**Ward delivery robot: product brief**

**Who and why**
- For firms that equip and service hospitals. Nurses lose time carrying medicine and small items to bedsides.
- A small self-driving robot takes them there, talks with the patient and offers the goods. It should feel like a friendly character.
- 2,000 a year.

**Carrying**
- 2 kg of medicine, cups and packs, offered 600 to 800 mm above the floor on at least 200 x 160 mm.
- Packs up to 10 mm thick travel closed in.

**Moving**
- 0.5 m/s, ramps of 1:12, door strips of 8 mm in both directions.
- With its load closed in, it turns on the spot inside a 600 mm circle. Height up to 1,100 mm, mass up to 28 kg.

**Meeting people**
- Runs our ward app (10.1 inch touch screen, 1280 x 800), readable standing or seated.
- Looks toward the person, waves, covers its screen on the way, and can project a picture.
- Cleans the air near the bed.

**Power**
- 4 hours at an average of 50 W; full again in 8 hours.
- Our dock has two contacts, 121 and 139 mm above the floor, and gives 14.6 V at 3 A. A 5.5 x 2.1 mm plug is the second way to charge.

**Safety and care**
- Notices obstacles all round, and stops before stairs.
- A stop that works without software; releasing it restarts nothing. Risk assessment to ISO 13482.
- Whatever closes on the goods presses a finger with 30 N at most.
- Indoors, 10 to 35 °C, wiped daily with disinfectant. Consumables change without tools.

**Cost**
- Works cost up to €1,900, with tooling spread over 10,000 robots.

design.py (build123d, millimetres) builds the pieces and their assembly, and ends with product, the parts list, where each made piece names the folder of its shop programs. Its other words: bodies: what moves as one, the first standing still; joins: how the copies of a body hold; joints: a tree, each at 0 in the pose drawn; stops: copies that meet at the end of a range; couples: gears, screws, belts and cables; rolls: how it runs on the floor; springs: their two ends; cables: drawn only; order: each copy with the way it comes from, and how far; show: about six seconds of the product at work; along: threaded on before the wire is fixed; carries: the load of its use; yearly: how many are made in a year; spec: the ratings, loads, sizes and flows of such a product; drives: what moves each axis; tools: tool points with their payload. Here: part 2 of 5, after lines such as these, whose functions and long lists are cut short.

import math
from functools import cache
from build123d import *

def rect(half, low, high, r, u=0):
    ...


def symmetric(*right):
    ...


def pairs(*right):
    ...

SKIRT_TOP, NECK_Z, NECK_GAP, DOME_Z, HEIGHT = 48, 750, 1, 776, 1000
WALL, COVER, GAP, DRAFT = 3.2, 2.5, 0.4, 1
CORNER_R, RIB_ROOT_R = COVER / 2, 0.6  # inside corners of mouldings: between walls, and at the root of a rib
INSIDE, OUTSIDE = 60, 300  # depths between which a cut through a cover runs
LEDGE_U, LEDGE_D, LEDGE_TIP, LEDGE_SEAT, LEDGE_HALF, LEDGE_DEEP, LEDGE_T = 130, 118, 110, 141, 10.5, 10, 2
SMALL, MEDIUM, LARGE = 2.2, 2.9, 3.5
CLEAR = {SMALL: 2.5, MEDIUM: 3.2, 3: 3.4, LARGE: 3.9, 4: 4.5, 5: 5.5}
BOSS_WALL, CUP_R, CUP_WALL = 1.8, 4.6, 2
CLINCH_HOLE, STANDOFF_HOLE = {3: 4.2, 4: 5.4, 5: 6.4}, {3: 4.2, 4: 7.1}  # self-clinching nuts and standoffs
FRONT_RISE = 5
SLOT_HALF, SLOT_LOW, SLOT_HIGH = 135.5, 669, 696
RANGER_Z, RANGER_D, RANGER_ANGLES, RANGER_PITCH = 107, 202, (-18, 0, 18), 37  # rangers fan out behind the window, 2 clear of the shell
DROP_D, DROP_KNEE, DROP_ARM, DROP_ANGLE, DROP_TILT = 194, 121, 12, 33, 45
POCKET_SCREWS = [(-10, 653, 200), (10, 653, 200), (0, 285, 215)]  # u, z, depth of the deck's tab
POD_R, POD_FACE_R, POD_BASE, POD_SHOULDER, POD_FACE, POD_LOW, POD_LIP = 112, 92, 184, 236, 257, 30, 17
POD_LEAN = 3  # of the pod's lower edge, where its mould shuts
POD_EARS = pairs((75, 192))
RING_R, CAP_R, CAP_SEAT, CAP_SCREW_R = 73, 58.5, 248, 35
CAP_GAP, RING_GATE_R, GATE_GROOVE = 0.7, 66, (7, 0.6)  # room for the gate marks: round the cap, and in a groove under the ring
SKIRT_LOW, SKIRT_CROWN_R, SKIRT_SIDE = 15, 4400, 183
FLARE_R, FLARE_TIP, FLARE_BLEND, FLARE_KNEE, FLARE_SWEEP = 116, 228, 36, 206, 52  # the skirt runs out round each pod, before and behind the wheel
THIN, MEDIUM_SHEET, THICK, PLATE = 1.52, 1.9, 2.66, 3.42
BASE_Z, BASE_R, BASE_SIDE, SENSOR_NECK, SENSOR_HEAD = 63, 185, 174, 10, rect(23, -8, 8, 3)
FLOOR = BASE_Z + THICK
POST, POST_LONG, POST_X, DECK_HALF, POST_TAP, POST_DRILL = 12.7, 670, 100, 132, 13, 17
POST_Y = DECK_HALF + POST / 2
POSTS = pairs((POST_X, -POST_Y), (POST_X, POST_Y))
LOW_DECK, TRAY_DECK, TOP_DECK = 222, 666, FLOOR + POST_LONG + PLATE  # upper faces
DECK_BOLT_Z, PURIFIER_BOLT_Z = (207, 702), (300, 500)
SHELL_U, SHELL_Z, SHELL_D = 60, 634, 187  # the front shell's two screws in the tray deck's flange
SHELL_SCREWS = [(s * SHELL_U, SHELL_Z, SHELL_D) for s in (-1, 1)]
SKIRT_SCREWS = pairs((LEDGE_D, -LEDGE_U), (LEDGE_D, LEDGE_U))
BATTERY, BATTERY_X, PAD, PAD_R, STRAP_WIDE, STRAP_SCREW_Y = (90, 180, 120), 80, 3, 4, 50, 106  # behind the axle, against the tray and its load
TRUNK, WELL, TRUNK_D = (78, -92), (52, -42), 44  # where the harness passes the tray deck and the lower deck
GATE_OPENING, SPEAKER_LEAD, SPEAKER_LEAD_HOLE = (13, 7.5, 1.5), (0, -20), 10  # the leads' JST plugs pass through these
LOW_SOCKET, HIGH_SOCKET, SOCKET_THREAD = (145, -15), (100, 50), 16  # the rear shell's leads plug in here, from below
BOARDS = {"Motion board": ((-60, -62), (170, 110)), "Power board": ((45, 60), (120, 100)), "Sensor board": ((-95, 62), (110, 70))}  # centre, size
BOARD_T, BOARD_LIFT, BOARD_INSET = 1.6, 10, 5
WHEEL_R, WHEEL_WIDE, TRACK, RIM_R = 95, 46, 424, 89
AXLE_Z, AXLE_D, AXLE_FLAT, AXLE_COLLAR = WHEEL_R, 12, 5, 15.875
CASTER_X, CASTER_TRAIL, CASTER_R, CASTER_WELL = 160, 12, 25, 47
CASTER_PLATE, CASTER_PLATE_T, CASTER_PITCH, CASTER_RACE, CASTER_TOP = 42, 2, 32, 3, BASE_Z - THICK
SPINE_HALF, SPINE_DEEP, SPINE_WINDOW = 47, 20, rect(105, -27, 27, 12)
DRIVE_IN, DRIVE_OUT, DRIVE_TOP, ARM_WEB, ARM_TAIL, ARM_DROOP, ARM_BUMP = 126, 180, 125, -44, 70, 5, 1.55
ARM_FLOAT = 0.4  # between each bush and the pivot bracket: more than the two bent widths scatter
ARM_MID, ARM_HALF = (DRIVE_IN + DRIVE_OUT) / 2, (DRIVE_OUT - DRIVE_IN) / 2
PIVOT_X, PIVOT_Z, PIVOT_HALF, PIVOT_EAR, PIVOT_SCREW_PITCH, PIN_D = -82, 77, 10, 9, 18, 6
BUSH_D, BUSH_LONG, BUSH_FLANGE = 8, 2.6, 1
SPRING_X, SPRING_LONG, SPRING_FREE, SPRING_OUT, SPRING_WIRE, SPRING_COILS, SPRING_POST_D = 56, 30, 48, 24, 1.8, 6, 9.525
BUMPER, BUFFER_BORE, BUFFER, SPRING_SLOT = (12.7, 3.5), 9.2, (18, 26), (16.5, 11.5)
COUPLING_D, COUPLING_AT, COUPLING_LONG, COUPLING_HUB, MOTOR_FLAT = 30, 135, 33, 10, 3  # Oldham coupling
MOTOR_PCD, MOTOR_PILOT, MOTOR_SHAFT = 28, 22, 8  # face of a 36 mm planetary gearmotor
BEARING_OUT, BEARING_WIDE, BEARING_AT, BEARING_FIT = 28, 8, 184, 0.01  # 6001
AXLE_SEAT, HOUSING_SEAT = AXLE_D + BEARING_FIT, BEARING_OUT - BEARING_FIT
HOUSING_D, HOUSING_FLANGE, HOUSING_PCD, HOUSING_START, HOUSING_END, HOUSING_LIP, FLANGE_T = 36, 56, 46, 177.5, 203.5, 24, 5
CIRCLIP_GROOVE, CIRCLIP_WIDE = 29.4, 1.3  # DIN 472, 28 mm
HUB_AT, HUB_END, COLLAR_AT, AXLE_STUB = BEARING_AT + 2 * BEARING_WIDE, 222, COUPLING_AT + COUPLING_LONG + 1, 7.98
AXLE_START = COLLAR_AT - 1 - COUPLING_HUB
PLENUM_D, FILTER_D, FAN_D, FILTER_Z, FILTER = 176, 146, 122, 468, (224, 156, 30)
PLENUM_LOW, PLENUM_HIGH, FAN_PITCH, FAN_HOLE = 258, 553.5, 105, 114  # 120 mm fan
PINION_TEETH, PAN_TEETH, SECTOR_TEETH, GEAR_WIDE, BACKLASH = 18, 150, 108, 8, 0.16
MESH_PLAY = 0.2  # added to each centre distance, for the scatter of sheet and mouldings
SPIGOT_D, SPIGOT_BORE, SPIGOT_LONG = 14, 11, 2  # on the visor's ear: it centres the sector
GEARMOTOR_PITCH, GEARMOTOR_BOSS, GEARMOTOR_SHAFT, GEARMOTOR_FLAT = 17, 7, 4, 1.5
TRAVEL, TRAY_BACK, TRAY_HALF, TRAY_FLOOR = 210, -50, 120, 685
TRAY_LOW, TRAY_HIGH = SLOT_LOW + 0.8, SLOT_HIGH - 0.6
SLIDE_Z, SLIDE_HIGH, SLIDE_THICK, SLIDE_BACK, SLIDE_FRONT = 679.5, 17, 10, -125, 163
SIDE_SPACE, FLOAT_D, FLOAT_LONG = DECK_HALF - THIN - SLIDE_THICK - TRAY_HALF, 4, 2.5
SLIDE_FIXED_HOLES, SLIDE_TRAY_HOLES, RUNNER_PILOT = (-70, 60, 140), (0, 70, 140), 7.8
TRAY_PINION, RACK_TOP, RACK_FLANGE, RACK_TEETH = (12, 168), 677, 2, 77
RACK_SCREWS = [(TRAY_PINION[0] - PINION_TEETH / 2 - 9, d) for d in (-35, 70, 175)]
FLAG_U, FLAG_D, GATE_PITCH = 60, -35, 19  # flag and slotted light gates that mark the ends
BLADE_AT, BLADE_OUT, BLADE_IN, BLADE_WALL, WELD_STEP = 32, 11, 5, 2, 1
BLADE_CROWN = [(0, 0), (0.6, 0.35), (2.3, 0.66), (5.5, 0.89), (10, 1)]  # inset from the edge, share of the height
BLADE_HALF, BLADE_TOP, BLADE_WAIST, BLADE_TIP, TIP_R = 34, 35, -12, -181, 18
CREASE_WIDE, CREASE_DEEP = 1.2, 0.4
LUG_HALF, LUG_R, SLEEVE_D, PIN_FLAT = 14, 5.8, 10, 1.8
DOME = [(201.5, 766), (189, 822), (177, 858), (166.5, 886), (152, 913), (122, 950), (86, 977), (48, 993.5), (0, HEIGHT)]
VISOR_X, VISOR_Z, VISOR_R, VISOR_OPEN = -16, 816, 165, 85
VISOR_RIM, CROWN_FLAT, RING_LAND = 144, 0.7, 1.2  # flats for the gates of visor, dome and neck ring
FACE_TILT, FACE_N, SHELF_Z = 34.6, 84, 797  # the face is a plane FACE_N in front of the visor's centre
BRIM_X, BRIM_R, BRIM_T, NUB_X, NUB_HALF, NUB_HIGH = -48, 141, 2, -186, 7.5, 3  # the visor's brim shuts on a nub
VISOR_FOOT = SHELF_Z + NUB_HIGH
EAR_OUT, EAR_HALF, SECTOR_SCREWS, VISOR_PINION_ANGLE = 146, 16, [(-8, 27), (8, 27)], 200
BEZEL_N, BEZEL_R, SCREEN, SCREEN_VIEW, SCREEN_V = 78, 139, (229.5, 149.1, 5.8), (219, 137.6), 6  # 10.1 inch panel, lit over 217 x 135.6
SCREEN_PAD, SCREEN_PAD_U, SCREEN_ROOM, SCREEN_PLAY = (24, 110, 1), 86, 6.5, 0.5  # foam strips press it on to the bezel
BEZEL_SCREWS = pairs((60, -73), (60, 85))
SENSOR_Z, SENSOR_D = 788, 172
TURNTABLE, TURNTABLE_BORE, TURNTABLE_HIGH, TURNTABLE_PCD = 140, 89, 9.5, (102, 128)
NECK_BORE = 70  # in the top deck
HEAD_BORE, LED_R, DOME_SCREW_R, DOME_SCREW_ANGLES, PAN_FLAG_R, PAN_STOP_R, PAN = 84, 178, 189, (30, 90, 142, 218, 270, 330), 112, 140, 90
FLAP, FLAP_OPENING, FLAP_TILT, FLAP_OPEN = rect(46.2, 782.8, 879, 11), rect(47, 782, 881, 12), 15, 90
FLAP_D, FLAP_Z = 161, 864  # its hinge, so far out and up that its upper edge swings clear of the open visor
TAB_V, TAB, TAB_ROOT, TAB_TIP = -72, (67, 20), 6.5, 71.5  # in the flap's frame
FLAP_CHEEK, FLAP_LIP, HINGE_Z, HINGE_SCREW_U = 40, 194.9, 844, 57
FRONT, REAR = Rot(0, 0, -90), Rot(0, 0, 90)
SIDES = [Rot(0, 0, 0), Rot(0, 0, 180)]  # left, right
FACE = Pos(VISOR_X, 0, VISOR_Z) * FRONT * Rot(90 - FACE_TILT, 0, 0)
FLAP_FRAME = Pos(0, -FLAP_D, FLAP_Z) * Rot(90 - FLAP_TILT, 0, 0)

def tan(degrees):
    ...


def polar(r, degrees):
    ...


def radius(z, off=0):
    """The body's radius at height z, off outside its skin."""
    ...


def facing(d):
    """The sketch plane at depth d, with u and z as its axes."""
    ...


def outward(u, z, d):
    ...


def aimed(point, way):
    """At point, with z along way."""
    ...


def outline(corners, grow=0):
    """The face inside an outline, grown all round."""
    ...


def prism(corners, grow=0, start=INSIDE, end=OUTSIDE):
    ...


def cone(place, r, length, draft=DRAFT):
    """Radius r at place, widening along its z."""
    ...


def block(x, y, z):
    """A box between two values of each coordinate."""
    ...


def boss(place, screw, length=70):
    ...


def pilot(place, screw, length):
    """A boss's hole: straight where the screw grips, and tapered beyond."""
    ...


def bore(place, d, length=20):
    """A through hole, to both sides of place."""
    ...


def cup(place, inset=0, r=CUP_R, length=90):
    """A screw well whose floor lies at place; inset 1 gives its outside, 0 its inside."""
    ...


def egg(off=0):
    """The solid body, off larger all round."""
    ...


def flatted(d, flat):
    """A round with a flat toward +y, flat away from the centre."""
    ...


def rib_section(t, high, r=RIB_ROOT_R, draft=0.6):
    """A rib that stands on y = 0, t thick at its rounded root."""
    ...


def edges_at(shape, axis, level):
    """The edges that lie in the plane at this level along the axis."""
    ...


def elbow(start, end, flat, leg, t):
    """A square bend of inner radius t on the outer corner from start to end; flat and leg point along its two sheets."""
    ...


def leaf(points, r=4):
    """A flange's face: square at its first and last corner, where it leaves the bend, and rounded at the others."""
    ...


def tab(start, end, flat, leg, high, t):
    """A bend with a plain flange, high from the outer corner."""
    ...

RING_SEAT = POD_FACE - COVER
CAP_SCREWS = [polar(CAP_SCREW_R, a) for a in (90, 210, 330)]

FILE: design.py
def pod_form(off):
    base = POD_BASE - 10 * (off < 0)
    section = [(0, base), (POD_R + off + (POD_SHOULDER - base) * tan(DRAFT), base), (POD_R + off, POD_SHOULDER + 4 + off * 0.4), (POD_FACE_R - 2 + off * 0.4, POD_FACE + off),
               (RING_R + 0.3 - off, POD_FACE + off), (RING_R + 0.2 - off, RING_SEAT + off), (CAP_R - 5 - off, RING_SEAT + off), (CAP_R - 6 - off, CAP_SEAT + off), (0, CAP_SEAT + off)]
    with BuildPart() as form:
        with BuildSketch(Plane.YZ) as profile:
            Polygon(*section, align=None)
            fillet([v for v in profile.vertices() if v.X > RING_R + 6 and v.Y > POD_SHOULDER], 20 + off)
        revolve(axis=Axis.Z)
    return Rot(0, 0, 180) * form.part


def pod_mouth():
    """What is cut from the pod where the wheel comes out; a lip stays in front of the tyre."""
    low, lip = POD_LOW - AXLE_Z, POD_LIP - AXLE_Z
    with BuildPart() as mouth:
        with BuildSketch(Plane.YZ):
            Polygon((-150, 150), (low + (POD_FACE - 12 - 150) * tan(POD_LEAN), 150), (low, POD_FACE - 12), (lip, POD_FACE - 5), (lip - 0.3, OUTSIDE), (-150, OUTSIDE), align=None)
        extrude(amount=OUTSIDE, both=True)
    return mouth.part


def make_wheel_pod():
    ears = [(u, z - AXLE_Z) for u, z in POD_EARS]
    with BuildPart() as pod:
        add(pod_form(0))
        with BuildSketch(Plane.XY.offset(POD_BASE)):
            for u, v in ears:
                with Locations(Rot(0, 0, math.degrees(math.atan2(v, u))) * Pos(math.hypot(u, v) - 8, 0)):
                    SlotOverall(32, 16)
            with Locations(*ears):
                Circle(CLEAR[4] / 2, mode=Mode.SUBTRACT)
        extrude(amount=COVER)
        add(pod_form(-COVER), mode=Mode.SUBTRACT)
        add(pod_mouth(), mode=Mode.SUBTRACT)
        with BuildSketch(Plane.YZ):
            with Locations((RING_GATE_R, RING_SEAT)):
                Trapezoid(*GATE_GROOVE, 45, rotation=180, align=(Align.CENTER, Align.MIN))
        revolve(axis=Axis.Z, mode=Mode.SUBTRACT)
        add([bore(Pos(*p, CAP_SEAT), CLEAR[MEDIUM]) for p in CAP_SCREWS], mode=Mode.SUBTRACT)
    return pod.part


def make_pod_ring():
    with BuildPart() as ring:
        with BuildSketch(Plane.XZ):
            Polygon((CAP_R - 4, RING_SEAT), (RING_R, RING_SEAT), (RING_R - 0.2, POD_FACE), (CAP_R + CAP_GAP + 0.1, POD_FACE), (CAP_R + CAP_GAP, RING_SEAT + 1.2), (CAP_R - 4, RING_SEAT + 1.2), align=None)
        revolve(axis=Axis.Z)
    return ring.part


def make_pod_cap():
    under = RING_SEAT + 1.2
    with BuildPart() as cap:
        with BuildSketch(Plane.XY.offset(under)):
            Circle(CAP_R)
        extrude(amount=2, taper=3)
        fillet(cap.edges().sort_by(Axis.Z)[-1], 1)
        add([boss(Pos(*p, CAP_SEAT), MEDIUM, under - CAP_SEAT) for p in CAP_SCREWS])
        add([pilot(Pos(*p, CAP_SEAT), MEDIUM, under - CAP_SEAT + 0.5) for p in CAP_SCREWS], mode=Mode.SUBTRACT)
    return cap.part


SKIRT_SEATS = [Pos(x, y, BASE_Z - LEDGE_T - CUP_WALL) * Rot(180, 0, 0) for x, y in SKIRT_SCREWS]


def skirt_edge(y, off=0):
    """Height of the crowned underside."""
    return SKIRT_LOW - off + y * y / (2 * SKIRT_CROWN_R)


def skirt_slab(half, top, off=0):
    """All between the underside, off lower, and the height top."""
    with BuildPart() as slab:
        with BuildSketch(Plane.YZ):
            with BuildLine():
                under = ThreePointArc([(y, skirt_edge(y, off)) for y in (-half, 0, half)])
                Polyline(under @ 1, (half, top), (-half, top), under @ 0)
            make_face()
        extrude(amount=OUTSIDE, both=True)
    return slab.part


def skirt_plan(off):
    """The egg with a flare round each pod, off larger all round."""
    centre = Vector(FLARE_R + FLARE_BLEND, FLARE_KNEE)
    with BuildPart() as flare:
        with BuildSketch(Plane.YZ):
            with BuildLine():
                blend = ThreePointArc([centre - Vector(polar(FLARE_BLEND - off, FLARE_SWEEP * k / 2)) for k in range(3)])
                root = blend @ 1
                Polyline(root, (root.X, 150), (0, 150), (0, OUTSIDE), (FLARE_R + off, OUTSIDE), blend @ 0)
            make_face()
        revolve(axis=Axis.Z)
    low = block((-OUTSIDE, OUTSIDE), (-OUTSIDE, OUTSIDE), (0, SKIRT_TOP))
    return (egg(off) & low).fuse(*[turn * outward(0, AXLE_Z, 0) * flare.part & low for turn in SIDES])


def make_skirt():
    top, inner, floor = SKIRT_TOP - GAP, SKIRT_SIDE - COVER, skirt_edge(SKIRT_SIDE, -COVER)
    with BuildPart() as skirt:
        add(skirt_slab(FLARE_TIP, top) & skirt_plan(0))
        # It is open round each wheel, and a wall closes it behind the tyre
        with BuildSketch(Plane.YZ):
            for s in (-1, 1):
                wall = [(SKIRT_SIDE, 0), (SKIRT_SIDE, floor), (SKIRT_SIDE - 0.35, top), (inner + 0.35, top), (inner, floor - 1), (inner, 0)]
                add(Face(Wire.make_polygon([(s * y, z) for y, z in wall[::s]])))
        walls = extrude(amount=OUTSIDE, both=True, mode=Mode.PRIVATE)
        add(skirt_plan(-COVER).cut(walls, skirt_slab(SKIRT_SIDE - 1, top, 5) - skirt_slab(SKIRT_SIDE, top + 1, -COVER)), mode=Mode.SUBTRACT)
        fillet(skirt.faces().sort_by_distance((0, 0, skirt_edge(0, -COVER)))[0].edges(), CORNER_R)
        add([cup(seat, 1, 5) & skirt_slab(SKIRT_SIDE, BASE_Z, -COVER / 2) for seat in SKIRT_SEATS])
        add([cup(seat, 0, 5) for seat in SKIRT_SEATS], mode=Mode.SUBTRACT)
        with BuildSketch():
            with Locations(*pairs((CASTER_X, 0))):
                Circle(CASTER_WELL)
            with Locations(*SKIRT_SCREWS):
                Circle(CLEAR[4] / 2)
        extrude(amount=BASE_Z, mode=Mode.SUBTRACT)
    return skirt.part


# ---------------------------------------------------------------- Flippers, drawn about their pin: y up the blade, z outward


def blade_outline(grow, shoulder=0):
    tip = BLADE_TIP + TIP_R
    # The flank is the arc that leaves the straight side and runs into the tip's circle.
    reach, rise = BLADE_HALF - TIP_R, BLADE_WAIST - tip
    flank = (reach**2 + rise**2) / (2 * reach) + TIP_R
    angle = math.degrees(math.asin(rise / (flank - TIP_R)))
    half, top = BLADE_HALF + grow, BLADE_TOP + grow - shoulder
    meet = Vector(0, tip) + Vector(polar(TIP_R + grow, -angle))
    with BuildSketch() as blade:
        with BuildLine():
            Polyline((-half, BLADE_WAIST), (-half, top), (half, top), (half, BLADE_WAIST))
            for side in (-1, 1):
                TangentArc((side * half, BLADE_WAIST), (side * meet.X, meet.Y), tangent=(0, -1))
            ThreePointArc((-meet.X, meet.Y), (0, BLADE_TIP - grow), meet)
        make_face()
        fillet(blade.vertices().group_by(Axis.Y)[-1], 9 + grow / 2)
    return Face(blade.sketch.face().outer_wire())


def flipper_form(off):
    """The blade's outer half: rounded all round, thinner toward the tip, and rolled over at the shoulder."""
    with BuildPart() as form:
        for inset, rise in BLADE_CROWN:
            high = rise * (BLADE_OUT + off) + 0.5 * off * (1 - rise)
            with BuildSketch(Plane(Pos(0, 0, BLADE_AT + high) * Rot(0.7 * rise, 0, 0))):
                add(blade_outline(off - inset * (1 + off / 16), 1.3 * inset))
        loft()
    return form.part


def make_flipper():
    with BuildPart() as flipper:
        add(flipper_form(0))
        # The crease where the shoulder runs into the blade
        crease = block((-2 * BLADE_HALF, 2 * BLADE_HALF), (BLADE_WAIST + 1, BLADE_WAIST + 1 + CREASE_WIDE), (BLADE_AT + 3, BLADE_AT + 2 * BLADE_OUT))
        add(crease - Pos(0, 0, -CREASE_DEEP) * flipper_form(0), mode=Mode.SUBTRACT)
        add(flipper_form(-BLADE_WALL), mode=Mode.SUBTRACT)
        with BuildSketch(Plane.XY.offset(BLADE_AT)):
            add(blade_outline(-WELD_STEP))
        extrude(amount=WELD_STEP + 0.1, mode=Mode.SUBTRACT)
    return flipper.part


def flipper_back_form(off):
    floor = BLADE_AT - BLADE_IN - off
    with BuildPart() as form:
        with BuildSketch(Plane.XY.offset(BLADE_AT + 5)):
            add(blade_outline(off + 5 * tan(2)))
        extrude(amount=floor - BLADE_AT - 5, taper=2)
        fillet(form.faces().sort_by(Axis.Z)[0].edges(), 4 + off)
        # The lug that reaches in to the pin
        with BuildSketch(Plane.YZ):
            with BuildLine():
                r, flare = LUG_R + off, LUG_R + off + BLADE_AT * tan(12)
                left, right = polar(r, 192), polar(r, -12)
                ThreePointArc(left, (0, -r), right)
                Polyline(right, (flare, BLADE_AT), (-flare, BLADE_AT), left)
            make_face()
        lug = extrude(amount=LUG_HALF, both=True, mode=Mode.PRIVATE)
        with BuildSketch(Plane.XY.offset(-LUG_R)):
            Rectangle(2 * (LUG_HALF + off * 1.3), BLADE_AT)
        lug &= extrude(amount=BLADE_AT + LUG_R, taper=-DRAFT, mode=Mode.PRIVATE)
        add(lug.solid().fillet(BLADE_WALL / 2, lug.edges().filter_by(lambda e: abs(e.center().X) > 1 and e.center().Z < BLADE_AT - 1)))
        fillet(form.faces().filter_by(Axis.Z).sort_by(Axis.Z)[0].inner_wires()[0].edges(), BLADE_WALL / 2 - off)
        if off:  # a sleeve bears on the pin's flat over the lug's whole width
            add(bore(aimed((0, 0, 0), (1, 0, 0)), SLEEVE_D, 2 * LUG_HALF), mode=Mode.SUBTRACT)
    return form.part


def make_flipper_back():
    with BuildPart() as back:
        add(flipper_back_form(0))
        split(bisect_by=Plane.XY.offset(BLADE_AT), keep=Keep.BOTTOM)
        # The tongue that locates the outer half for welding
        with BuildSketch(Plane.XY.offset(BLADE_AT)):
            add(blade_outline(-WELD_STEP - 0.1))
        extrude(amount=WELD_STEP)
        add(flipper_back_form(-BLADE_WALL), mode=Mode.SUBTRACT)
        with BuildSketch(Plane.YZ):
            add(Rot(0, 0, -90) * flatted(PIN_D + 0.02, PIN_FLAT + 0.02))
        extrude(amount=LUG_HALF, both=True, mode=Mode.SUBTRACT)
    return back.part


# ---------------------------------------------------------------- Tray, drawn pushed in

TRAY_UNDER = TRAY_FLOOR - COVER
TRAY_PART = TRAY_FLOOR - COVER / 2


def runner_pilots(side):
    return [pilot(Pos(side * TRAY_HALF, -d, SLIDE_Z) * Rot(0, -side * 90, 0), MEDIUM, RUNNER_PILOT) for d in SLIDE_TRAY_HOLES]


def make_tray():
    low, high = radius(TRAY_LOW, FRONT_RISE), radius(TRAY_HIGH, FRONT_RISE)
    with BuildPart() as tray:
        with BuildSketch(Plane.XY.offset(TRAY_UNDER)):
            with Locations((0, -TRAY_BACK)):
                Rectangle(2 * TRAY_HALF, OUTSIDE, align=(Align.CENTER, Align.MAX))
        extrude(amount=COVER)
        # Side walls, which carry the slides
        with BuildSketch(facing(TRAY_BACK)):
            for side in (-1, 1):
                out = side * TRAY_HALF
                Polygon((out, TRAY_LOW + 1), (out, TRAY_HIGH), (out - side * 2.2, TRAY_HIGH), (out - side * 2.6, TRAY_PART), (out - side * 2.2, TRAY_LOW + 1), align=None)
        extrude(amount=OUTSIDE)
        add(turned((0, TRAY_LOW), (2 * low - 2, TRAY_LOW), (2 * high - 2, TRAY_HIGH), (0, TRAY_HIGH)), mode=Mode.INTERSECT)
        with BuildSketch(Plane.YZ):
            Polygon((-TRAY_BACK, TRAY_FLOOR), (-TRAY_BACK - 0.2, TRAY_HIGH), (-TRAY_BACK - 2.2, TRAY_HIGH), (-TRAY_BACK - 2.5, TRAY_FLOOR), align=None)
        extrude(amount=TRAY_HALF - 1, both=True)
        # The fascia closes the slot
        section = Face(Wire.make_polygon([(0, r, z) for r, z in ((low, TRAY_LOW), (high, TRAY_HIGH), (high - 2, TRAY_HIGH), (high - 2.3, TRAY_PART), (low - 2.5, TRAY_LOW))]))
        add(Solid.revolve(section, 360, Axis.Z) & prism(rect(SLOT_HALF - 0.6, SLOT_LOW - 5, SLOT_HIGH + 5, 1)))
        floors = [tray.faces().sort_by_distance((0, 0, z))[0] for z in (TRAY_FLOOR, TRAY_UNDER)]
        fillet([e for floor in floors for e in floor.edges() if e.center().Y < -TRAY_BACK - 1], CORNER_R)
        for side in (-1, 1):
            with BuildSketch(Plane.YZ.offset(side * (TRAY_HALF - 1))):
                with Locations(*[(-d, SLIDE_Z) for d in SLIDE_TRAY_HOLES]):
                    Circle(3.1)
                    Rectangle(6.2, TRAY_PART - SLIDE_Z, align=(Align.CENTER, Align.MIN))
            extrude(amount=-side * RUNNER_PILOT)
        # Pads for the left slide
        with BuildSketch(Plane.YZ.offset(TRAY_HALF)):
            with Locations(*[(-d, SLIDE_Z) for d in SLIDE_TRAY_HOLES]):
                Circle(5)
        extrude(amount=SIDE_SPACE)
        add(runner_pilots(1) + runner_pilots(-1), mode=Mode.SUBTRACT)
        add([boss(Pos(u, -d, RACK_TOP), MEDIUM, TRAY_PART - RACK_TOP) for u, d in RACK_SCREWS])
        add([pilot(Pos(u, -d, RACK_TOP), MEDIUM, TRAY_UNDER + 1 - RACK_TOP) for u, d in RACK_SCREWS], mode=Mode.SUBTRACT)
        with BuildSketch(Plane.XY.offset(TRAY_UNDER)):
            with Locations((FLAG_U, -FLAG_D)):
                Rectangle(1.8, 10)
            with Locations(*pairs((90, -TRAY_BACK - 115), (35, -TRAY_BACK - 115))):
                Rectangle(1.6, 220)
        extrude(amount=TRAY_LOW + 3 - TRAY_UNDER, taper=DRAFT)
        fillet([e for root in tray.faces().sort_by_distance((0, 0, TRAY_UNDER))[0].inner_wires() if root.length > 100 for e in root.edges()], RIB_ROOT_R)
    return tray.part


# ---------------------------------------------------------------- Head covers

DOME_SEATS = [Pos(*polar(DOME_SCREW_R, a), DOME_Z) for a in DOME_SCREW_ANGLES]
HINGE_SEATS = [Pos(FLAP_D, y, HINGE_Z) for y in (-HINGE_SCREW_U, HINGE_SCREW_U)]


@cache
def crown(off=0):
    """The whole head, before its face is cut away."""
    line = Edge.make_spline(DOME, tangents=[(-tan(11), 1), (-1, 0)])
    points = [line @ (k / 12) + (line % (k / 12)).cross(Vector(0, 0, 1)) * off for k in range(12)] + [Vector(0, HEIGHT + off)]
    with BuildPart() as head:
        with BuildSketch(Plane.YZ):
            with BuildLine():
                add(Edge.make_spline(points, [line % k * line.length for k in (0, 1)], parameters=[k / 12 for k in range(13)], scale=False))
                Polyline(points[-1], (0, points[0].Y), points[0])
            make_face()
        revolve(axis=Axis.Z)
    return head.part.solid()


def before_face(n, shelf):
    """All that lies in front of the plane n from the visor's centre and above the height shelf."""
    return (FACE * block((-OUTSIDE, OUTSIDE), (-OUTSIDE, OUTSIDE), (n, OUTSIDE))) & block((-OUTSIDE, OUTSIDE), (-OUTSIDE, OUTSIDE), (shelf, HEIGHT + 99))


def ball(r):
    """About the visor's centre, in the face's frame, with its poles on the visor's axis."""
    return Rot(-90, 0, 0) * Rot(0, 90, 0) * Rot(0, 0, 90) * Solid.make_sphere(r)


def visor_room():
    """What the dome leaves free for the visor, and for being lowered over it."""
    r, low = VISOR_R + 1.5, SHELF_Z - 6 - VISOR_Z
    with BuildPart() as room:
        with BuildSketch(Plane.XZ):
            with BuildLine():
                RadiusArc((r, 0), (0, r), -r)
                Polyline((0, r), (0, low), (r, low), (r, 0))
            make_face()
        revolve(axis=Axis.Z)
    return Pos(VISOR_X, 0, VISOR_Z) * room.part + cone(Pos(BRIM_X, 0, VISOR_Z + low), BRIM_R + 1.5, 12, 0)


def dome_form(off):
    return crown(off) - before_face(FACE_N + off, SHELF_Z + off)


def sensor_row():
    """Openings for the camera between two light sensors, two microphones and an infrared window."""
    with BuildPart() as row:
        with BuildSketch(Plane(FRONT * outward(0, SENSOR_Z, SENSOR_D + 10))):
            SlotOverall(17, 10)
            with Locations((-51, 0)):
                SlotOverall(20, 7)
            with Locations(*pairs((16, 0))):
                Circle(2.5)
            with Locations(*pairs((34, 0))):
                Circle(4.5)
        extrude(amount=30)
    return row.part


def make_dome():
    bosses = [boss(seat, LARGE) for seat in DOME_SEATS] + [boss(seat, MEDIUM) for seat in HINGE_SEATS]
    with BuildPart() as hollow:
        add(dome_form(-COVER))
        fillet([e for wall in hollow.faces().filter_by(GeomType.PLANE).sort_by(Axis.Z)[1:] for e in wall.edges()], CORNER_R)
    with BuildPart() as dome:
        add(dome_form(0))
        add(hollow.part.cut(*bosses), mode=Mode.SUBTRACT)
        add(block((-OUTSIDE, OUTSIDE), (-OUTSIDE, OUTSIDE), (DOME_Z, HEIGHT - CROWN_FLAT)), mode=Mode.INTERSECT)
        add([visor_room(), REAR * prism(FLAP_OPENING, start=150)], mode=Mode.SUBTRACT)
        add([pilot(seat, LARGE, 26 if seat.position.X > -100 else SHELF_Z - DOME_Z - COVER) for seat in DOME_SEATS], mode=Mode.SUBTRACT)
        add([pilot(seat, MEDIUM, 20) for seat in HINGE_SEATS], mode=Mode.SUBTRACT)
        # The middle of the sensor row lies in a sunk field
        add(FRONT * (prism(symmetric((20, 781, 5), (28, SHELF_Z + 3, 1))) - crown(-0.8)), mode=Mode.SUBTRACT)
        add(sensor_row(), mode=Mode.SUBTRACT)
    return dome.part


def above(z):
    """All above the height z, in the face's frame."""
    return FACE.inverse() * block((-OUTSIDE, OUTSIDE), (-OUTSIDE, OUTSIDE), (z, HEIGHT + 99))


def visor_form(off):
    """The ball with a flat at each pole. Inside, the flats lean in for draft."""
    lean = tan(0.6) * bool(off)
    plan = [(s * (EAR_OUT + off - lean * (n - 8)), -OUTSIDE, n) for s, n in ((-1, -200), (1, -200), (1, 200), (-1, 200))]
    return ball(VISOR_R + off) & Solid.extrude(Face(Wire.make_polygon(plan)), (0, 2 * OUTSIDE, 0))


def visor_brim():
    """A crescent at the ball's foot, which runs into the ball with a radius."""
    top = VISOR_FOOT + BRIM_T - VISOR_Z
    centre = Vector(math.sqrt((VISOR_R + CORNER_R) ** 2 - (top + CORNER_R) ** 2), top + CORNER_R)
    touch = centre * (VISOR_R / centre.length)
    with BuildPart() as brim:
        with BuildSketch(Plane.XZ):
            with BuildLine():
                cove = RadiusArc((centre.X, top), touch, CORNER_R)
                Polyline(touch, (0, touch.Y), (0, top - BRIM_T), (OUTSIDE, top - BRIM_T), (OUTSIDE, top), cove @ 0)
            make_face()
        revolve(axis=Axis.Z)
    return Pos(VISOR_X, 0, VISOR_Z) * brim.part & cone(Pos(BRIM_X, 0, VISOR_FOOT), BRIM_R, 3 * BRIM_T, 0)


def make_visor():
    with BuildPart() as visor:
        with BuildSketch(Plane.YZ):
            Circle(EAR_HALF)
            Polygon(polar(EAR_HALF, -6), (EAR_HALF + 6, BEZEL_N), (-EAR_HALF - 6, BEZEL_N), polar(EAR_HALF, 186), align=None)
            with Locations((0, BEZEL_N)):
                Rectangle(2 * VISOR_RIM, 120, align=(Align.CENTER, Align.MIN))
            Circle(BUSH_D / 2, mode=Mode.SUBTRACT)
            with Locations(*SECTOR_SCREWS):
                Circle(CLEAR[MEDIUM] / 2, mode=Mode.SUBTRACT)
        extrude(amount=OUTSIDE, both=True)
        add(visor_form(0), mode=Mode.INTERSECT)
        add(FACE.inverse() * visor_brim())
        add(visor_form(-COVER), mode=Mode.SUBTRACT)
        add(above(VISOR_FOOT), mode=Mode.INTERSECT)
        with BuildSketch(Plane.YZ.offset(EAR_OUT)):
            Circle(SPIGOT_D / 2)
            Circle(SPIGOT_BORE / 2, mode=Mode.SUBTRACT)
        extrude(amount=SPIGOT_LONG)
    return visor.part


def bezel_form(off):
    """All behind the bezel's face and under its apron, in the face's frame."""
    return block((-200, 200), (-200, 200), (-50, 200)) - FACE.inverse() * before_face(BEZEL_N + COVER + off, SHELF_Z + off)


def make_face_bezel():
    seats = [Pos(u, v, BEZEL_N - SCREEN_ROOM) for u, v in BEZEL_SCREWS]
    with BuildPart() as bezel:
        with BuildSketch(Plane.XY.offset(BEZEL_N)):
            Circle(BEZEL_R)
            with Locations((0, SCREEN_V)):
                RectangleRounded(*SCREEN_VIEW, 1, mode=Mode.SUBTRACT)
        extrude(amount=COVER)
        add(above(SHELF_Z - COVER), mode=Mode.INTERSECT)
        # The apron closes the floor under the visor
        apron = cone(Pos(VISOR_X, 0, SHELF_Z - COVER), VISOR_R - 1.5, COVER, 0) + cone(Pos(BRIM_X, 0, SHELF_Z - COVER), BRIM_R + 0.5, COVER, 0)
        add(FACE.inverse() * apron & cone(Pos(0, 0, BEZEL_N), BEZEL_R + 4, 120, 0))
        fillet(edges_at(bezel, Axis.Z, BEZEL_N + COVER).filter_by(Axis.X).sort_by(Axis.Y)[0], CORNER_R)
        foot = Pos(NUB_X + 2, 0, SHELF_Z) * Wire.make_rect(9, 2 * NUB_HALF)
        add(FACE.inverse() * Solid.make_loft([foot, Pos(NUB_X, 0, VISOR_FOOT) * Wire.make_rect(2, 2 * NUB_HALF - 5)], ruled=True))
        # Four ribs locate the screen, and their slope leads it in
        with BuildSketch(Plane.XY.offset(BEZEL_N)):
            with Locations((0, SCREEN_V)):
                Rectangle(SCREEN[0] + 2 * (SCREEN_PLAY + 1.8), 40)
                Rectangle(60, SCREEN[1] + 2 * (SCREEN_PLAY + 1.8))
                Rectangle(SCREEN[0] + 2 * SCREEN_PLAY, SCREEN[1] + 2 * SCREEN_PLAY, mode=Mode.SUBTRACT)
        extrude(amount=-3, taper=6)
        add([boss(seat, MEDIUM, SCREEN_ROOM + 0.5) for seat in seats])
        add([pilot(seat, MEDIUM, SCREEN_ROOM + 1) for seat in seats], mode=Mode.SUBTRACT)
    return bezel.part


NECK_R = radius(NECK_Z + NECK_GAP + RING_LAND)


def make_neck_ring():
    low, high = NECK_Z + NECK_GAP, DOME_Z
    with BuildPart() as ring:
        with BuildSketch(Plane.XZ):
            Polygon((radius(low) - 2, low), (NECK_R, low), (NECK_R, low + RING_LAND), (radius(high), high), (radius(high) - 2, high), align=None)
        revolve(axis=Axis.Z)
        with BuildSketch(Plane.XY.offset(high)):
            for a in DOME_SCREW_ANGLES:
                with Locations(Rot(0, 0, a) * Pos(DOME_SCREW_R + 1.5, 0)):
                    RectangleRounded(16, 14, 1)
            with Locations(*[polar(DOME_SCREW_R, a) for a in DOME_SCREW_ANGLES]):
                Circle(CLEAR[LARGE] / 2, mode=Mode.SUBTRACT)
            with Locations((FLAP_LIP + 1, 0)):
                Rectangle(6, 10)
        extrude(amount=-2)
        # The lip on which the head flap shuts
        with BuildSketch(Plane.XY.offset(high)):
            with Locations((FLAP_LIP - 0.85, 0)):
                Rectangle(2, 10)
        extrude(amount=FLAP[0][1] + 2 - high, taper=DRAFT)
    return ring.part


def flap_form(off):
    return FLAP_FRAME.inverse() * crown(off)


def tab_socket():
    """The tapered hole through which the tab is pushed from behind."""
    with BuildPart() as hole:
        with BuildSketch(Plane(origin=(0, TAB_V, TAB_ROOT - 5))):
            RectangleRounded(TAB[0] + 0.2, TAB[1] + 0.2, 4.1)
        extrude(amount=30, taper=0.6)
    return hole.part


def cheek_holes(side):
    """The hinge screw's hole, and a pocket above it that keeps the cheek from sinking the flap's face."""
    mouth = Pos(side * FLAP_CHEEK, 0, 0)
    return [pilot(mouth * Rot(0, -side * 90, 0), MEDIUM, 7), mouth * block((-side * 5.2, side * 10), (-1.6, 1.6), (2.7, 4.2))]

def make_head_flap():
    socket = Plane.XY.offset(TAB_ROOT + 4).shift_origin((0, TAB_V, TAB_ROOT + 4))
    with BuildPart() as behind:
        with BuildSketch(socket):
            RectangleRounded(TAB[0] + 3.6, TAB[1] + 3.6, 5.8)
        extrude(amount=20, taper=-DRAFT)
        # Two cheeks take the hinge screws
        for side in (-1, 1):
            with BuildSketch(Plane.YZ.offset(side * FLAP_CHEEK)):
                Circle(3.2)
                Polygon(polar(3.2, -3), (4.5, 25), (-4.5, 25), polar(3.2, 183), align=None)
            extrude(amount=-side * 6.8)
        with BuildSketch(Plane.XY.offset(-4)):
            Rectangle(2 * FLAP_CHEEK - 12.4, 20)
        extrude(amount=30, taper=DRAFT, mode=Mode.SUBTRACT)
    with BuildPart() as flap:
        add(flap_form(0))
        add(flap_form(-COVER).cut(*behind.solids()), mode=Mode.SUBTRACT)
        add(FLAP_FRAME.inverse() * prism(FLAP), mode=Mode.INTERSECT)
        add(tab_socket(), mode=Mode.SUBTRACT)
        add(cheek_holes(-1) + cheek_holes(1), mode=Mode.SUBTRACT)
    return flap.part


def tab_form(off):
    with BuildPart() as form:
        with BuildSketch(Plane.XY.offset(TAB_ROOT + off)):
            RectangleRounded(TAB[0] + 2 * off, TAB[1] + 2 * off, 4 + off)
        extrude(amount=TAB_TIP - TAB_ROOT, taper=0.6)
        fillet(form.faces().sort_by(Axis.Z)[-1].edges(), 3 + off)
    return form.part


def make_flap_tab():
    with BuildPart() as grip:
        add(tab_form(0))
        add(tab_form(-2), mode=Mode.SUBTRACT)
    return grip.part


# ---------------------------------------------------------------- Frame

UP, DOWN = (0, 0, 1), (0, 0, -1)
PIVOT_SCREWS = [(PIVOT_X, s * (ARM_MID + a * PIVOT_SCREW_PITCH / 2)) for s in (-1, 1) for a in (-1, 1)]
SPRING_POSTS = [(SPRING_X, s * ARM_MID) for s in (-1, 1)]
CASTER_HOLES = pairs((CASTER_PITCH / 2, -CASTER_PITCH / 2), (CASTER_PITCH / 2, CASTER_PITCH / 2))
CASTER_SCREWS = [(s * CASTER_X + x, y) for s in (-1, 1) for x, y in CASTER_HOLES]
STRAP_SCREWS = [(BATTERY_X, s * STRAP_SCREW_Y) for s in (-1, 1)]
BATTERY_PINS = [(BATTERY_X + x, y) for x, y in pairs((BATTERY[0] / 2 + 4, -60), (BATTERY[0] / 2 + 4, 60))]
TRAY_GATES = [(-FLAG_D - run, -FLAG_U) for run in (0, TRAVEL)]
TRAY_MOTOR = (-TRAY_PINION[1], -TRAY_PINION[0])
PAN_MOTOR = ((PAN_TEETH + PINION_TEETH) / 2 + MESH_PLAY, 0)
PAN_STOPS = [polar(PAN_STOP_R, 180 + s * (PAN + 3)) for s in (-1, 1)]
TURNTABLE_SCREWS = [[polar(pcd / 2, 45 + 90 * k) for k in range(4)] for pcd in TURNTABLE_PCD]  # fixed ring, turning ring
TURNTABLE_PINS = [polar((TURNTABLE_BORE - STANDOFF_HOLE[3]) / 2 - 0.05, 120 * k) for k in range(3)]  # they centre the fixed ring by its bore
# The faces of the base plate's tabs, on which the sensors lie
RANGER_TURNS = [FRONT * Rot(0, 0, a) for a in RANGER_ANGLES]
DROP_TURNS = [end * Rot(0, 0, s * way * DROP_ANGLE) for s in (1, -1) for end, way in ((FRONT, 1), (REAR, -1))]
RANGER_SEAT = outward(0, RANGER_Z, RANGER_D)
DROP_BEND = Pos(0, -DROP_D - THICK, DROP_KNEE)
DROP_SEAT = DROP_BEND * Rot(DROP_TILT, 0, 0) * Pos(0, THICK, DROP_ARM) * Rot(90, 0, 0)
SENSOR_EARS, EAR_T = pairs((RANGER_PITCH / 2, 0)), 1.5


def board_holes(name):
    """From the board's centre."""
    length, width = BOARDS[name][1]
    return pairs((length / 2 - BOARD_INSET, BOARD_INSET - width / 2), (length / 2 - BOARD_INSET, width / 2 - BOARD_INSET))


BOARD_SCREWS = [(BOARDS[name][0][0] + x, BOARDS[name][0][1] + y) for name in BOARDS for x, y in board_holes(name)]


def holes(*patterns):
    """Takes round holes from the sketch in hand; a pattern is (diameter, places)."""
    for d, places in patterns:
        add([Pos(*p) * Face(Wire.make_circle(d / 2)) for p in places], mode=Mode.SUBTRACT)


def gearmotor_holes(x, y):
    return (GEARMOTOR_BOSS + 0.1, [(x, y)]), (CLEAR[3], [(x, y + s * GEARMOTOR_PITCH / 2) for s in (-1, 1)])


def sensor_tab(d, top, seat, neck):
    """A tongue of the base plate, bent up at depth d as far as top, and the head for a sensor at seat, on a neck of this length."""
    t, half = THICK, SENSOR_NECK
    with BuildPart() as tongue:
        add(block((-half, half), (2 * t - d, 10 - BASE_R), (BASE_Z, FLOOR)))
        add(elbow((-half, -d, BASE_Z), (half, -d, BASE_Z), (0, 1, 0), UP, t))
        add(block((-half, half), (-d, t - d), (BASE_Z + 2 * t, top)))
        with BuildSketch(Plane(seat)):
            add(outline(SENSOR_HEAD))
            Rectangle(2 * half, neck, align=(Align.CENTER, Align.MAX))
            holes((3, SENSOR_EARS))
        extrude(amount=-t)
    return tongue.part


def make_base_plate():
    knee = Pos(0, THICK / 2 - DROP_D, DROP_KNEE) * Face.make_rect(2 * SENSOR_NECK, THICK)
    drop_tab = sensor_tab(DROP_D, DROP_KNEE, DROP_SEAT, DROP_ARM) + Solid.revolve(knee, DROP_TILT, Axis(DROP_BEND.position, (1, 0, 0)))
    ranger_tab = sensor_tab(RANGER_D, RANGER_Z - DROP_ARM, RANGER_SEAT, DROP_ARM)
    with BuildPart() as plate:
        with BuildSketch(Plane.XY.offset(BASE_Z)):
            Circle(BASE_R)
            Rectangle(2 * OUTSIDE, 2 * BASE_SIDE, mode=Mode.INTERSECT)
            RectangleRounded(2 * (PIVOT_HALF + 4 - PIVOT_X), 2 * BASE_SIDE, 5)
            holes((CLEAR[5], POSTS + PIVOT_SCREWS + SPRING_POSTS + CASTER_SCREWS), (CLINCH_HOLE[4], SKIRT_SCREWS + STRAP_SCREWS), (STANDOFF_HOLE[4], BATTERY_PINS))
        extrude(amount=THICK)
        add([turn * ranger_tab for turn in RANGER_TURNS] + [turn * drop_tab for turn in DROP_TURNS])
    return plate.part


def make_spine():
    """A channel, open downward, that takes a caster's knock on a sill."""
    t, end = THICK, CASTER_X + CASTER_PLATE / 2 + 2
    with BuildPart() as spine:
        with BuildSketch(Plane.XY.offset(CASTER_TOP)):
            Rectangle(2 * end, 2 * (SPINE_HALF - 2 * t))
            add(outline(SPINE_WINDOW), mode=Mode.SUBTRACT)
            holes((CLEAR[5], CASTER_SCREWS))
        extrude(amount=t)
        with Locations(*SIDES):
            add(tab((-end, -SPINE_HALF, BASE_Z), (end, -SPINE_HALF, BASE_Z), (0, 1, 0), DOWN, SPINE_DEEP, t))
    return spine.part


def end_thread():
    """M5 in the end of a bar, with the drill's point."""
    return turned((0, 0), (5, 0), (5, POST_TAP), (4.2, POST_TAP), (4.2, POST_DRILL - 2.1 * tan(31)), (0, POST_DRILL))


def make_post():
    with BuildPart() as post:
        with BuildSketch():
            Rectangle(POST, POST)
        extrude(amount=POST_LONG)
        for place in (Pos(0, 0, 0), Pos(0, 0, POST_LONG) * Rot(180, 0, 0)):
            add(place * end_thread(), mode=Mode.SUBTRACT)
        add([bore(outward(0, z - FLOOR, 0), CLEAR[4]) for z in DECK_BOLT_Z], mode=Mode.SUBTRACT)
        add([bore(aimed((0, 0, z - FLOOR), (1, 0, 0)), 4) for z in PURIFIER_BOLT_Z], mode=Mode.SUBTRACT)
    return post.part


def make_lower_deck():
    t, top, (_, pocket_z, pocket_d) = THIN, LOW_DECK, POCKET_SCREWS[2]
    pod_x, pod_z = POD_EARS[1]
    with BuildPart() as deck:
        with BuildSketch(Plane.XY.offset(top - t)):
            add(outline([(-156, -DECK_HALF + 2 * t, 20), (POST_X + 18, -DECK_HALF + 2 * t, 5), (POST_X + 18, DECK_HALF - 2 * t, 5), (-156, DECK_HALF - 2 * t, 20)]))
            Rectangle(2 * pod_x + 22, 2 * (POD_BASE - 2 * t))
            Rectangle(22, 2 * (pocket_d - 2 * t))
            with Locations((LOW_SOCKET[0] - 20, LOW_SOCKET[1])):
                RectangleRounded(70, 50, 12)
            holes((TRUNK_D, [WELL]), (SOCKET_THREAD + 0.2, [LOW_SOCKET]), (STANDOFF_HOLE[3], BOARD_SCREWS))
        extrude(amount=t)
        with Locations(*SIDES):
            for s in (-1, 1):
                add(tab((s * POST_X - 10, -DECK_HALF, top), (s * POST_X + 10, -DECK_HALF, top), (0, 1, 0), DOWN, top - DECK_BOLT_Z[0] + 9, t))
                add(tab((s * pod_x - 11, -POD_BASE, top), (s * pod_x + 11, -POD_BASE, top), (0, 1, 0), DOWN, top - pod_z + 9, t))
            add(tab((-11, -pocket_d, top - t), (11, -pocket_d, top - t), (0, 1, 0), UP, pocket_z - top + 10, t))
            nuts = [(s * POST_X, DECK_BOLT_Z[0], DECK_HALF) for s in (-1, 1)] + [(u, z, POD_BASE) for u, z in POD_EARS] + [POCKET_SCREWS[2]]
            add([bore(outward(*n), CLINCH_HOLE[4], 6) for n in nuts], mode=Mode.SUBTRACT)
    return deck.part


def make_tray_deck():
    t, top, (_, pocket_z, pocket_d) = THIN, TRAY_DECK, POCKET_SCREWS[0]
    back, front, ear, nose = POST_X + 14, -150, 21, SHELL_U + 16
    with BuildPart() as deck:
        with BuildSketch(Plane.XY.offset(top - t)):
            with Locations(((back + front) / 2, 0)):
                Rectangle(back - front, 2 * (DECK_HALF - 2 * t))
            Rectangle(2 * ear, 2 * (pocket_d - 2 * t))
            with Locations((2 * t - SHELL_D, 0)):
                Rectangle(60, 2 * nose, align=(Align.MIN, Align.CENTER))
            add([outline(rect(55, -95, 95, 15, -72)), outline(rect(35, -42, 95, 12, 50))], mode=Mode.SUBTRACT)
            with Locations(*TRAY_GATES):
                RectangleRounded(*GATE_OPENING, mode=Mode.SUBTRACT)
            holes((TRUNK_D, [TRUNK]), (CLINCH_HOLE[3], [(x, y + s * GATE_PITCH / 2) for x, y in TRAY_GATES for s in (-1, 1)]), *gearmotor_holes(*TRAY_MOTOR))
            holes((SOCKET_THREAD + 0.2, [HIGH_SOCKET]))
        extrude(amount=t)
        add(tab((-SHELL_D, -nose, top), (-SHELL_D, nose, top), (1, 0, 0), DOWN, top - SHELL_Z + 8, t))
        add([bore(FRONT * outward(*s), CLEAR[LARGE]) for s in SHELL_SCREWS], mode=Mode.SUBTRACT)
        for s in (-1, 1):
            for start, end in ((front, -ear - 4), (ear + 4, back)):
                add(tab((start, s * DECK_HALF, top - t), (end, s * DECK_HALF, top - t), (0, -s, 0), UP, DECK_BOLT_Z[1] - top + 10, t))
            add(tab((-ear, s * pocket_d, top), (ear, s * pocket_d, top), (0, -s, 0), DOWN, top - pocket_z + 8, t))
        for s in (-1, 1):
            add([bore(outward(-d, SLIDE_Z, s * DECK_HALF), CLEAR[3] if s > 0 else FLOAT_D + 0.2, 6) for d in SLIDE_FIXED_HOLES], mode=Mode.SUBTRACT)
            nuts = [(x, DECK_BOLT_Z[1], DECK_HALF) for x in (-POST_X, POST_X)] + POCKET_SCREWS[:2]
            add([bore(outward(u, z, s * d), CLINCH_HOLE[4], 6) for u, z, d in nuts], mode=Mode.SUBTRACT)
    return deck.part


def make_top_deck():
    with BuildPart() as deck:
        with BuildSketch(Plane.XY.offset(TOP_DECK - PLATE)):
            add(outline(symmetric((POST_X + 12, -POST_Y - 12, 12), (135, 0, 200), (POST_X + 12, POST_Y + 12, 12))))
            holes((NECK_BORE, [(0, 0)]), (CLEAR[5], POSTS), (CLEAR[4], TURNTABLE_SCREWS[0]), (STANDOFF_HOLE[3], TURNTABLE_PINS), (STANDOFF_HOLE[4], PAN_STOPS))
            with Locations((-PAN_FLAG_R, 0)):
                RectangleRounded(*GATE_OPENING, rotation=90, mode=Mode.SUBTRACT)
            holes((CLINCH_HOLE[3], [(-PAN_FLAG_R + s * GATE_PITCH / 2, 0) for s in (-1, 1)]), *gearmotor_holes(*PAN_MOTOR))
        extrude(amount=PLATE)
    return deck.part


STRAP_TOP = BATTERY[2] + PAD - 0.8 + MEDIUM_SHEET  # the pad is squeezed by 0.8


def make_battery_strap():
    t, inner, half = MEDIUM_SHEET, BATTERY[1] / 2 + 1, STRAP_WIDE / 2
    with BuildPart() as strap:
        with BuildSketch(Plane.XY.offset(STRAP_TOP - t)):
            Rectangle(STRAP_WIDE, 2 * (inner - t))
        extrude(amount=t)
        with Locations(*SIDES):
            add(elbow((-half, inner + t, STRAP_TOP), (half, inner + t, STRAP_TOP), (0, -1, 0), DOWN, t))
            add(block((-half, half), (inner, inner + t), (2 * t, STRAP_TOP - 2 * t)))
            add(tab((-half, inner, 0), (half, inner, 0), UP, (0, 1, 0), STRAP_SCREW_Y + 9 - inner, t))
            add(bore(Pos(0, STRAP_SCREW_Y, 0), CLEAR[4]), mode=Mode.SUBTRACT)
    return strap.part


def make_battery_pad():
    with BuildPart() as pad:
        with BuildSketch():
            RectangleRounded(STRAP_WIDE - 4, BATTERY[1] - 20, PAD_R)
        extrude(amount=PAD)
    return pad.part


# ---------------------------------------------------------------- Drive module and its arm, drawn for the left wheel

MOTOR_SCREWS = [polar(MOTOR_PCD / 2, 45 + 90 * k) for k in range(4)]
HOUSING_SCREWS = [polar(HOUSING_PCD / 2, 45 + 90 * k) for k in range(4)]
SPRING_TOP = DRIVE_TOP + SPRING_LONG
SPRING_POST_LONG = SPRING_TOP - FLOOR


def arm_sole(x):
    """Height of the inner wall's lower edge, which lies flat on the bumper at the end of the droop."""
    return PIVOT_Z - (PIVOT_Z - FLOOR - BUMPER[1]) / polar(1, ARM_DROOP)[0] + (x - PIVOT_X) * tan(ARM_DROOP)


def make_swing_arm():
    """A channel, open downward: the motor on its inner wall, the bearing housing on its outer one, and the spring on its web."""
    t, knee, tip = THICK, DRIVE_TOP - 2 * THICK, PIVOT_X - PIVOT_EAR
    nose, tail = [(ARM_WEB, knee), (tip, PIVOT_Z + PIVOT_EAR), (tip, arm_sole(tip))], [(ARM_TAIL, arm_sole(ARM_TAIL)), (ARM_TAIL, knee)]
    walls = [(DRIVE_IN, 1, leaf(nose + tail), MOTOR_PILOT + 0.2, CLEAR[3], MOTOR_SCREWS),
             (DRIVE_OUT, -1, leaf([*nose, (HOUSING_FLANGE / 2, arm_sole(tip)), *tail]), HOUSING_D + 0.3, CLEAR[4], HOUSING_SCREWS)]
    with BuildPart() as arm:
        with BuildSketch(Plane.XY.offset(DRIVE_TOP)):
            with Locations((ARM_WEB, -ARM_MID)):
                Rectangle(ARM_TAIL - ARM_WEB, 2 * ARM_HALF - 4 * t, align=(Align.MIN, Align.CENTER))
            with Locations((SPRING_X - 1, -ARM_MID)):
                SlotOverall(*SPRING_SLOT, mode=Mode.SUBTRACT)
        extrude(amount=-t)
        for d, way, wall, centre, screw, screws in walls:
            add(elbow((ARM_WEB, -d, DRIVE_TOP), (ARM_TAIL, -d, DRIVE_TOP), (0, -way, 0), DOWN, t))
            with BuildSketch(facing(d)):
                add(wall)
                holes((BUSH_D, [(PIVOT_X, PIVOT_Z)]), (centre, [(0, AXLE_Z)]), (screw, [(x, AXLE_Z + z) for x, z in screws]))
            extrude(amount=way * t)
    return arm.part


def make_right_swing_arm():
    """The same blank, bent the other way."""
    left = make_swing_arm()
    with BuildPart() as arm:
        mirror(left, about=Plane.XZ)
    return arm.part


def make_pivot_bracket():
    t, half = THICK, ARM_HALF - THICK - BUSH_FLANGE - ARM_FLOAT
    with BuildPart() as bracket:
        with BuildSketch():
            Rectangle(2 * PIVOT_HALF, 2 * half - 4 * t)
            holes((CLINCH_HOLE[5], [(0, s * PIVOT_SCREW_PITCH / 2) for s in (-1, 1)]))
        extrude(amount=t)
        for s in (-1, 1):
            add(tab((-PIVOT_HALF, s * half, 0), (PIVOT_HALF, s * half, 0), (0, -s, 0), UP, PIVOT_Z - FLOOR + PIVOT_EAR, t))
        add(bore(outward(0, PIVOT_Z - FLOOR, 0), PIN_D + 0.2, 60), mode=Mode.SUBTRACT)
    return bracket.part


def turned(*profile):
    """A solid of revolution about z from (diameter, z) along its outline."""
    with BuildPart() as piece:
        with BuildSketch(Plane.XZ):
            Polygon(*[(d / 2, z) for d, z in profile], align=None)
        revolve(axis=Axis.Z)
    return piece.part


PIVOT_GRIP = 2 * ARM_HALF + 0.4
PIVOT_HEAD, PIVOT_HIGH, PIVOT_END, CLIP_GROOVE, CLIP_WIDE, PIN_PLAY = 9, 2, 3.5, 4, 0.8, 0.05  # DIN 6799 clip, size 4


def make_pivot_pin():
    d, groove, tip = PIN_D - PIN_PLAY, -PIVOT_GRIP - CLIP_WIDE, -PIVOT_GRIP - PIVOT_END
    with BuildPart() as pin:
        add(turned((0, PIVOT_HIGH), (PIVOT_HEAD, PIVOT_HIGH), (PIVOT_HEAD, 0), (d, 0), (d, -PIVOT_GRIP), (CLIP_GROOVE, -PIVOT_GRIP), (CLIP_GROOVE, groove), (d, groove), (d, tip), (0, tip)))
        chamfer(pin.faces().sort_by(Axis.Z)[0].edges(), 0.5)
    return pin.part


def make_spring_post():
    with BuildPart() as post:
        with BuildSketch():
            Circle(SPRING_POST_D / 2)
        extrude(amount=SPRING_POST_LONG)
        for place in (Pos(0, 0, 0), Pos(0, 0, SPRING_POST_LONG) * Rot(180, 0, 0)):
            add(place * end_thread(), mode=Mode.SUBTRACT)
    return post.part


def make_wheel_spring():
    with BuildPart() as spring:
        with BuildSketch():
            Circle(SPRING_OUT / 2)
            Circle(SPRING_OUT / 2 - SPRING_WIRE, mode=Mode.SUBTRACT)
        extrude(amount=SPRING_LONG)
    return spring.part


# Housing, axle, hub and tyre are drawn about the axle: z is the depth and y points up.


def make_bearing_housing():
    groove = HUB_AT + CIRCLIP_WIDE
    with BuildPart() as housing:
        add(turned((HOUSING_LIP, HOUSING_START), (HOUSING_D - 1, HOUSING_START), (HOUSING_D, HOUSING_START + 0.5), (HOUSING_D, DRIVE_OUT), (HOUSING_FLANGE, DRIVE_OUT),
                   (HOUSING_FLANGE, DRIVE_OUT + FLANGE_T), (HOUSING_D, DRIVE_OUT + FLANGE_T), (HOUSING_D, HOUSING_END), (HOUSING_SEAT + 1, HOUSING_END), (HOUSING_SEAT, HOUSING_END - 0.5),
                   (HOUSING_SEAT, groove), (CIRCLIP_GROOVE, groove), (CIRCLIP_GROOVE, HUB_AT), (HOUSING_SEAT, HUB_AT), (HOUSING_SEAT, BEARING_AT), (HOUSING_LIP, BEARING_AT)))
        with Locations(*[Pos(*p, DRIVE_OUT + FLANGE_T) for p in HOUSING_SCREWS]):
            Hole(CLEAR[4] / 2)
    return housing.part


AXLE_END, AXLE_FLAT_AT, STUB_FLAT_END = HUB_END - 0.2, HUB_AT - 0.2, COLLAR_AT - 0.5


def make_axle():
    with BuildPart() as axle:
        add(turned((0, AXLE_START), (AXLE_STUB - 1, AXLE_START), (AXLE_STUB, AXLE_START + 0.5), (AXLE_STUB, COLLAR_AT), (AXLE_COLLAR, COLLAR_AT), (AXLE_COLLAR, BEARING_AT),
                   (AXLE_SEAT, BEARING_AT), (AXLE_SEAT, AXLE_END - 0.5), (AXLE_SEAT - 1, AXLE_END), (0, AXLE_END)))
        add(Pos(0, 0, AXLE_END) * Rot(180, 0, 0) * end_thread(), mode=Mode.SUBTRACT)
        # Flats for the wheel and for the coupling
        add([block((-10, 10), (AXLE_FLAT, 10), (AXLE_FLAT_AT, HUB_END)), block((-10, 10), (MOTOR_FLAT, 10), (AXLE_START, STUB_FLAT_END))], mode=Mode.SUBTRACT)
    return axle.part


HUB_MID, RIM_HALF = TRACK / 2, WHEEL_WIDE / 2 - 1
RIM_CROWN = RIM_HALF * tan(DRAFT)


def make_wheel_hub():
    a, b, m = HUB_MID - RIM_HALF, HUB_MID + RIM_HALF, HUB_MID
    rim, low = 2 * RIM_R, 2 * (RIM_R - RIM_CROWN)
    with BuildPart() as hub:
        add(turned((0, HUB_AT), (16.6, HUB_AT), (18.5, HUB_AT + 5), (18.8, m - 1.5), (low - 5.6, m - 1.5), (low - 4.8, a), (low, a), (rim, m), (low, b), (low - 4.8, b),
                   (low - 5.6, m + 1.5), (18.8, m + 1.5), (18.5, HUB_END), (0, HUB_END)))
        fillet([e for z in (m - 1.5, m + 1.5) for e in edges_at(hub, Axis.Z, z)], CORNER_R)
        rib = Solid.extrude(Plane.YZ.offset(8) * Pos(0, m + 1.5) * rib_section(2, HUB_END - m - 3, draft=DRAFT), (RIM_R - 10, 0, 0))
        with PolarLocations(0, 8):
            add(rib)
        with BuildSketch(Plane.XY.offset(HUB_AT)):
            add(flatted(AXLE_D + 0.06, AXLE_FLAT + 0.03))
        extrude(amount=HUB_END - HUB_AT, mode=Mode.SUBTRACT)
    return hub.part


def make_tyre():
    a, b, low = HUB_MID - RIM_HALF, HUB_MID + RIM_HALF, RIM_R - RIM_CROWN
    with BuildPart() as tyre:
        with BuildSketch(Plane.XZ) as section:
            Polygon((low, a - 1), (WHEEL_R - 0.4, a - 1), (WHEEL_R, HUB_MID), (WHEEL_R - 0.4, b + 1), (low, b + 1), (low, b), (RIM_R, HUB_MID), (low, a), align=None)
            fillet([v for v in section.vertices() if RIM_R < v.X < WHEEL_R - 0.1], 4)
        revolve(axis=Axis.Z)
    return tyre.part


# ---------------------------------------------------------------- Purifier and speakers

PURIFIER_SEATS = [outward(s * POST_Y, z, POST_X + POST / 2 + CUP_WALL) for z in PURIFIER_BOLT_Z for s in (-1, 1)]
FAN_SCREWS = pairs((FAN_PITCH / 2, FILTER_Z - FAN_PITCH / 2), (FAN_PITCH / 2, FILTER_Z + FAN_PITCH / 2))


def purifier_form(off):
    """The air's side of the housing, off larger."""
    with BuildPart() as form:
        add(block((-OUTSIDE, OUTSIDE), (-OUTSIDE, off - PLENUM_D), (0, HEIGHT)))
        for d, inset in ((FILTER_D, 0), (FAN_D + COVER, 12)):
            with BuildSketch(facing(d - off)):
                with Locations((0, FILTER_Z)):
                    RectangleRounded(FILTER[0] + 2 * (off - inset), FILTER[1] + 2 * (off - inset), 3 + off)
            extrude(amount=60, taper=-DRAFT)
        add([cup(seat, off / COVER, 5) for seat in PURIFIER_SEATS])
        # Each step is rounded: half a wall on its inside, and a wall more on its outside
        plate, ledge, floor = [form.faces().filter_by(Axis.Y).filter_by_position(Axis.Y, off - d - 0.01, off - d + 0.01)[0] for d in (PLENUM_D, FILTER_D, FAN_D + COVER)]
        fillet([e for step in (plate, ledge) for mouth in step.inner_wires() for e in mouth.edges()], CORNER_R + COVER - off)
        fillet([e for step in (ledge, floor) for e in step.outer_wire().edges()], CORNER_R + off)
    return form.part
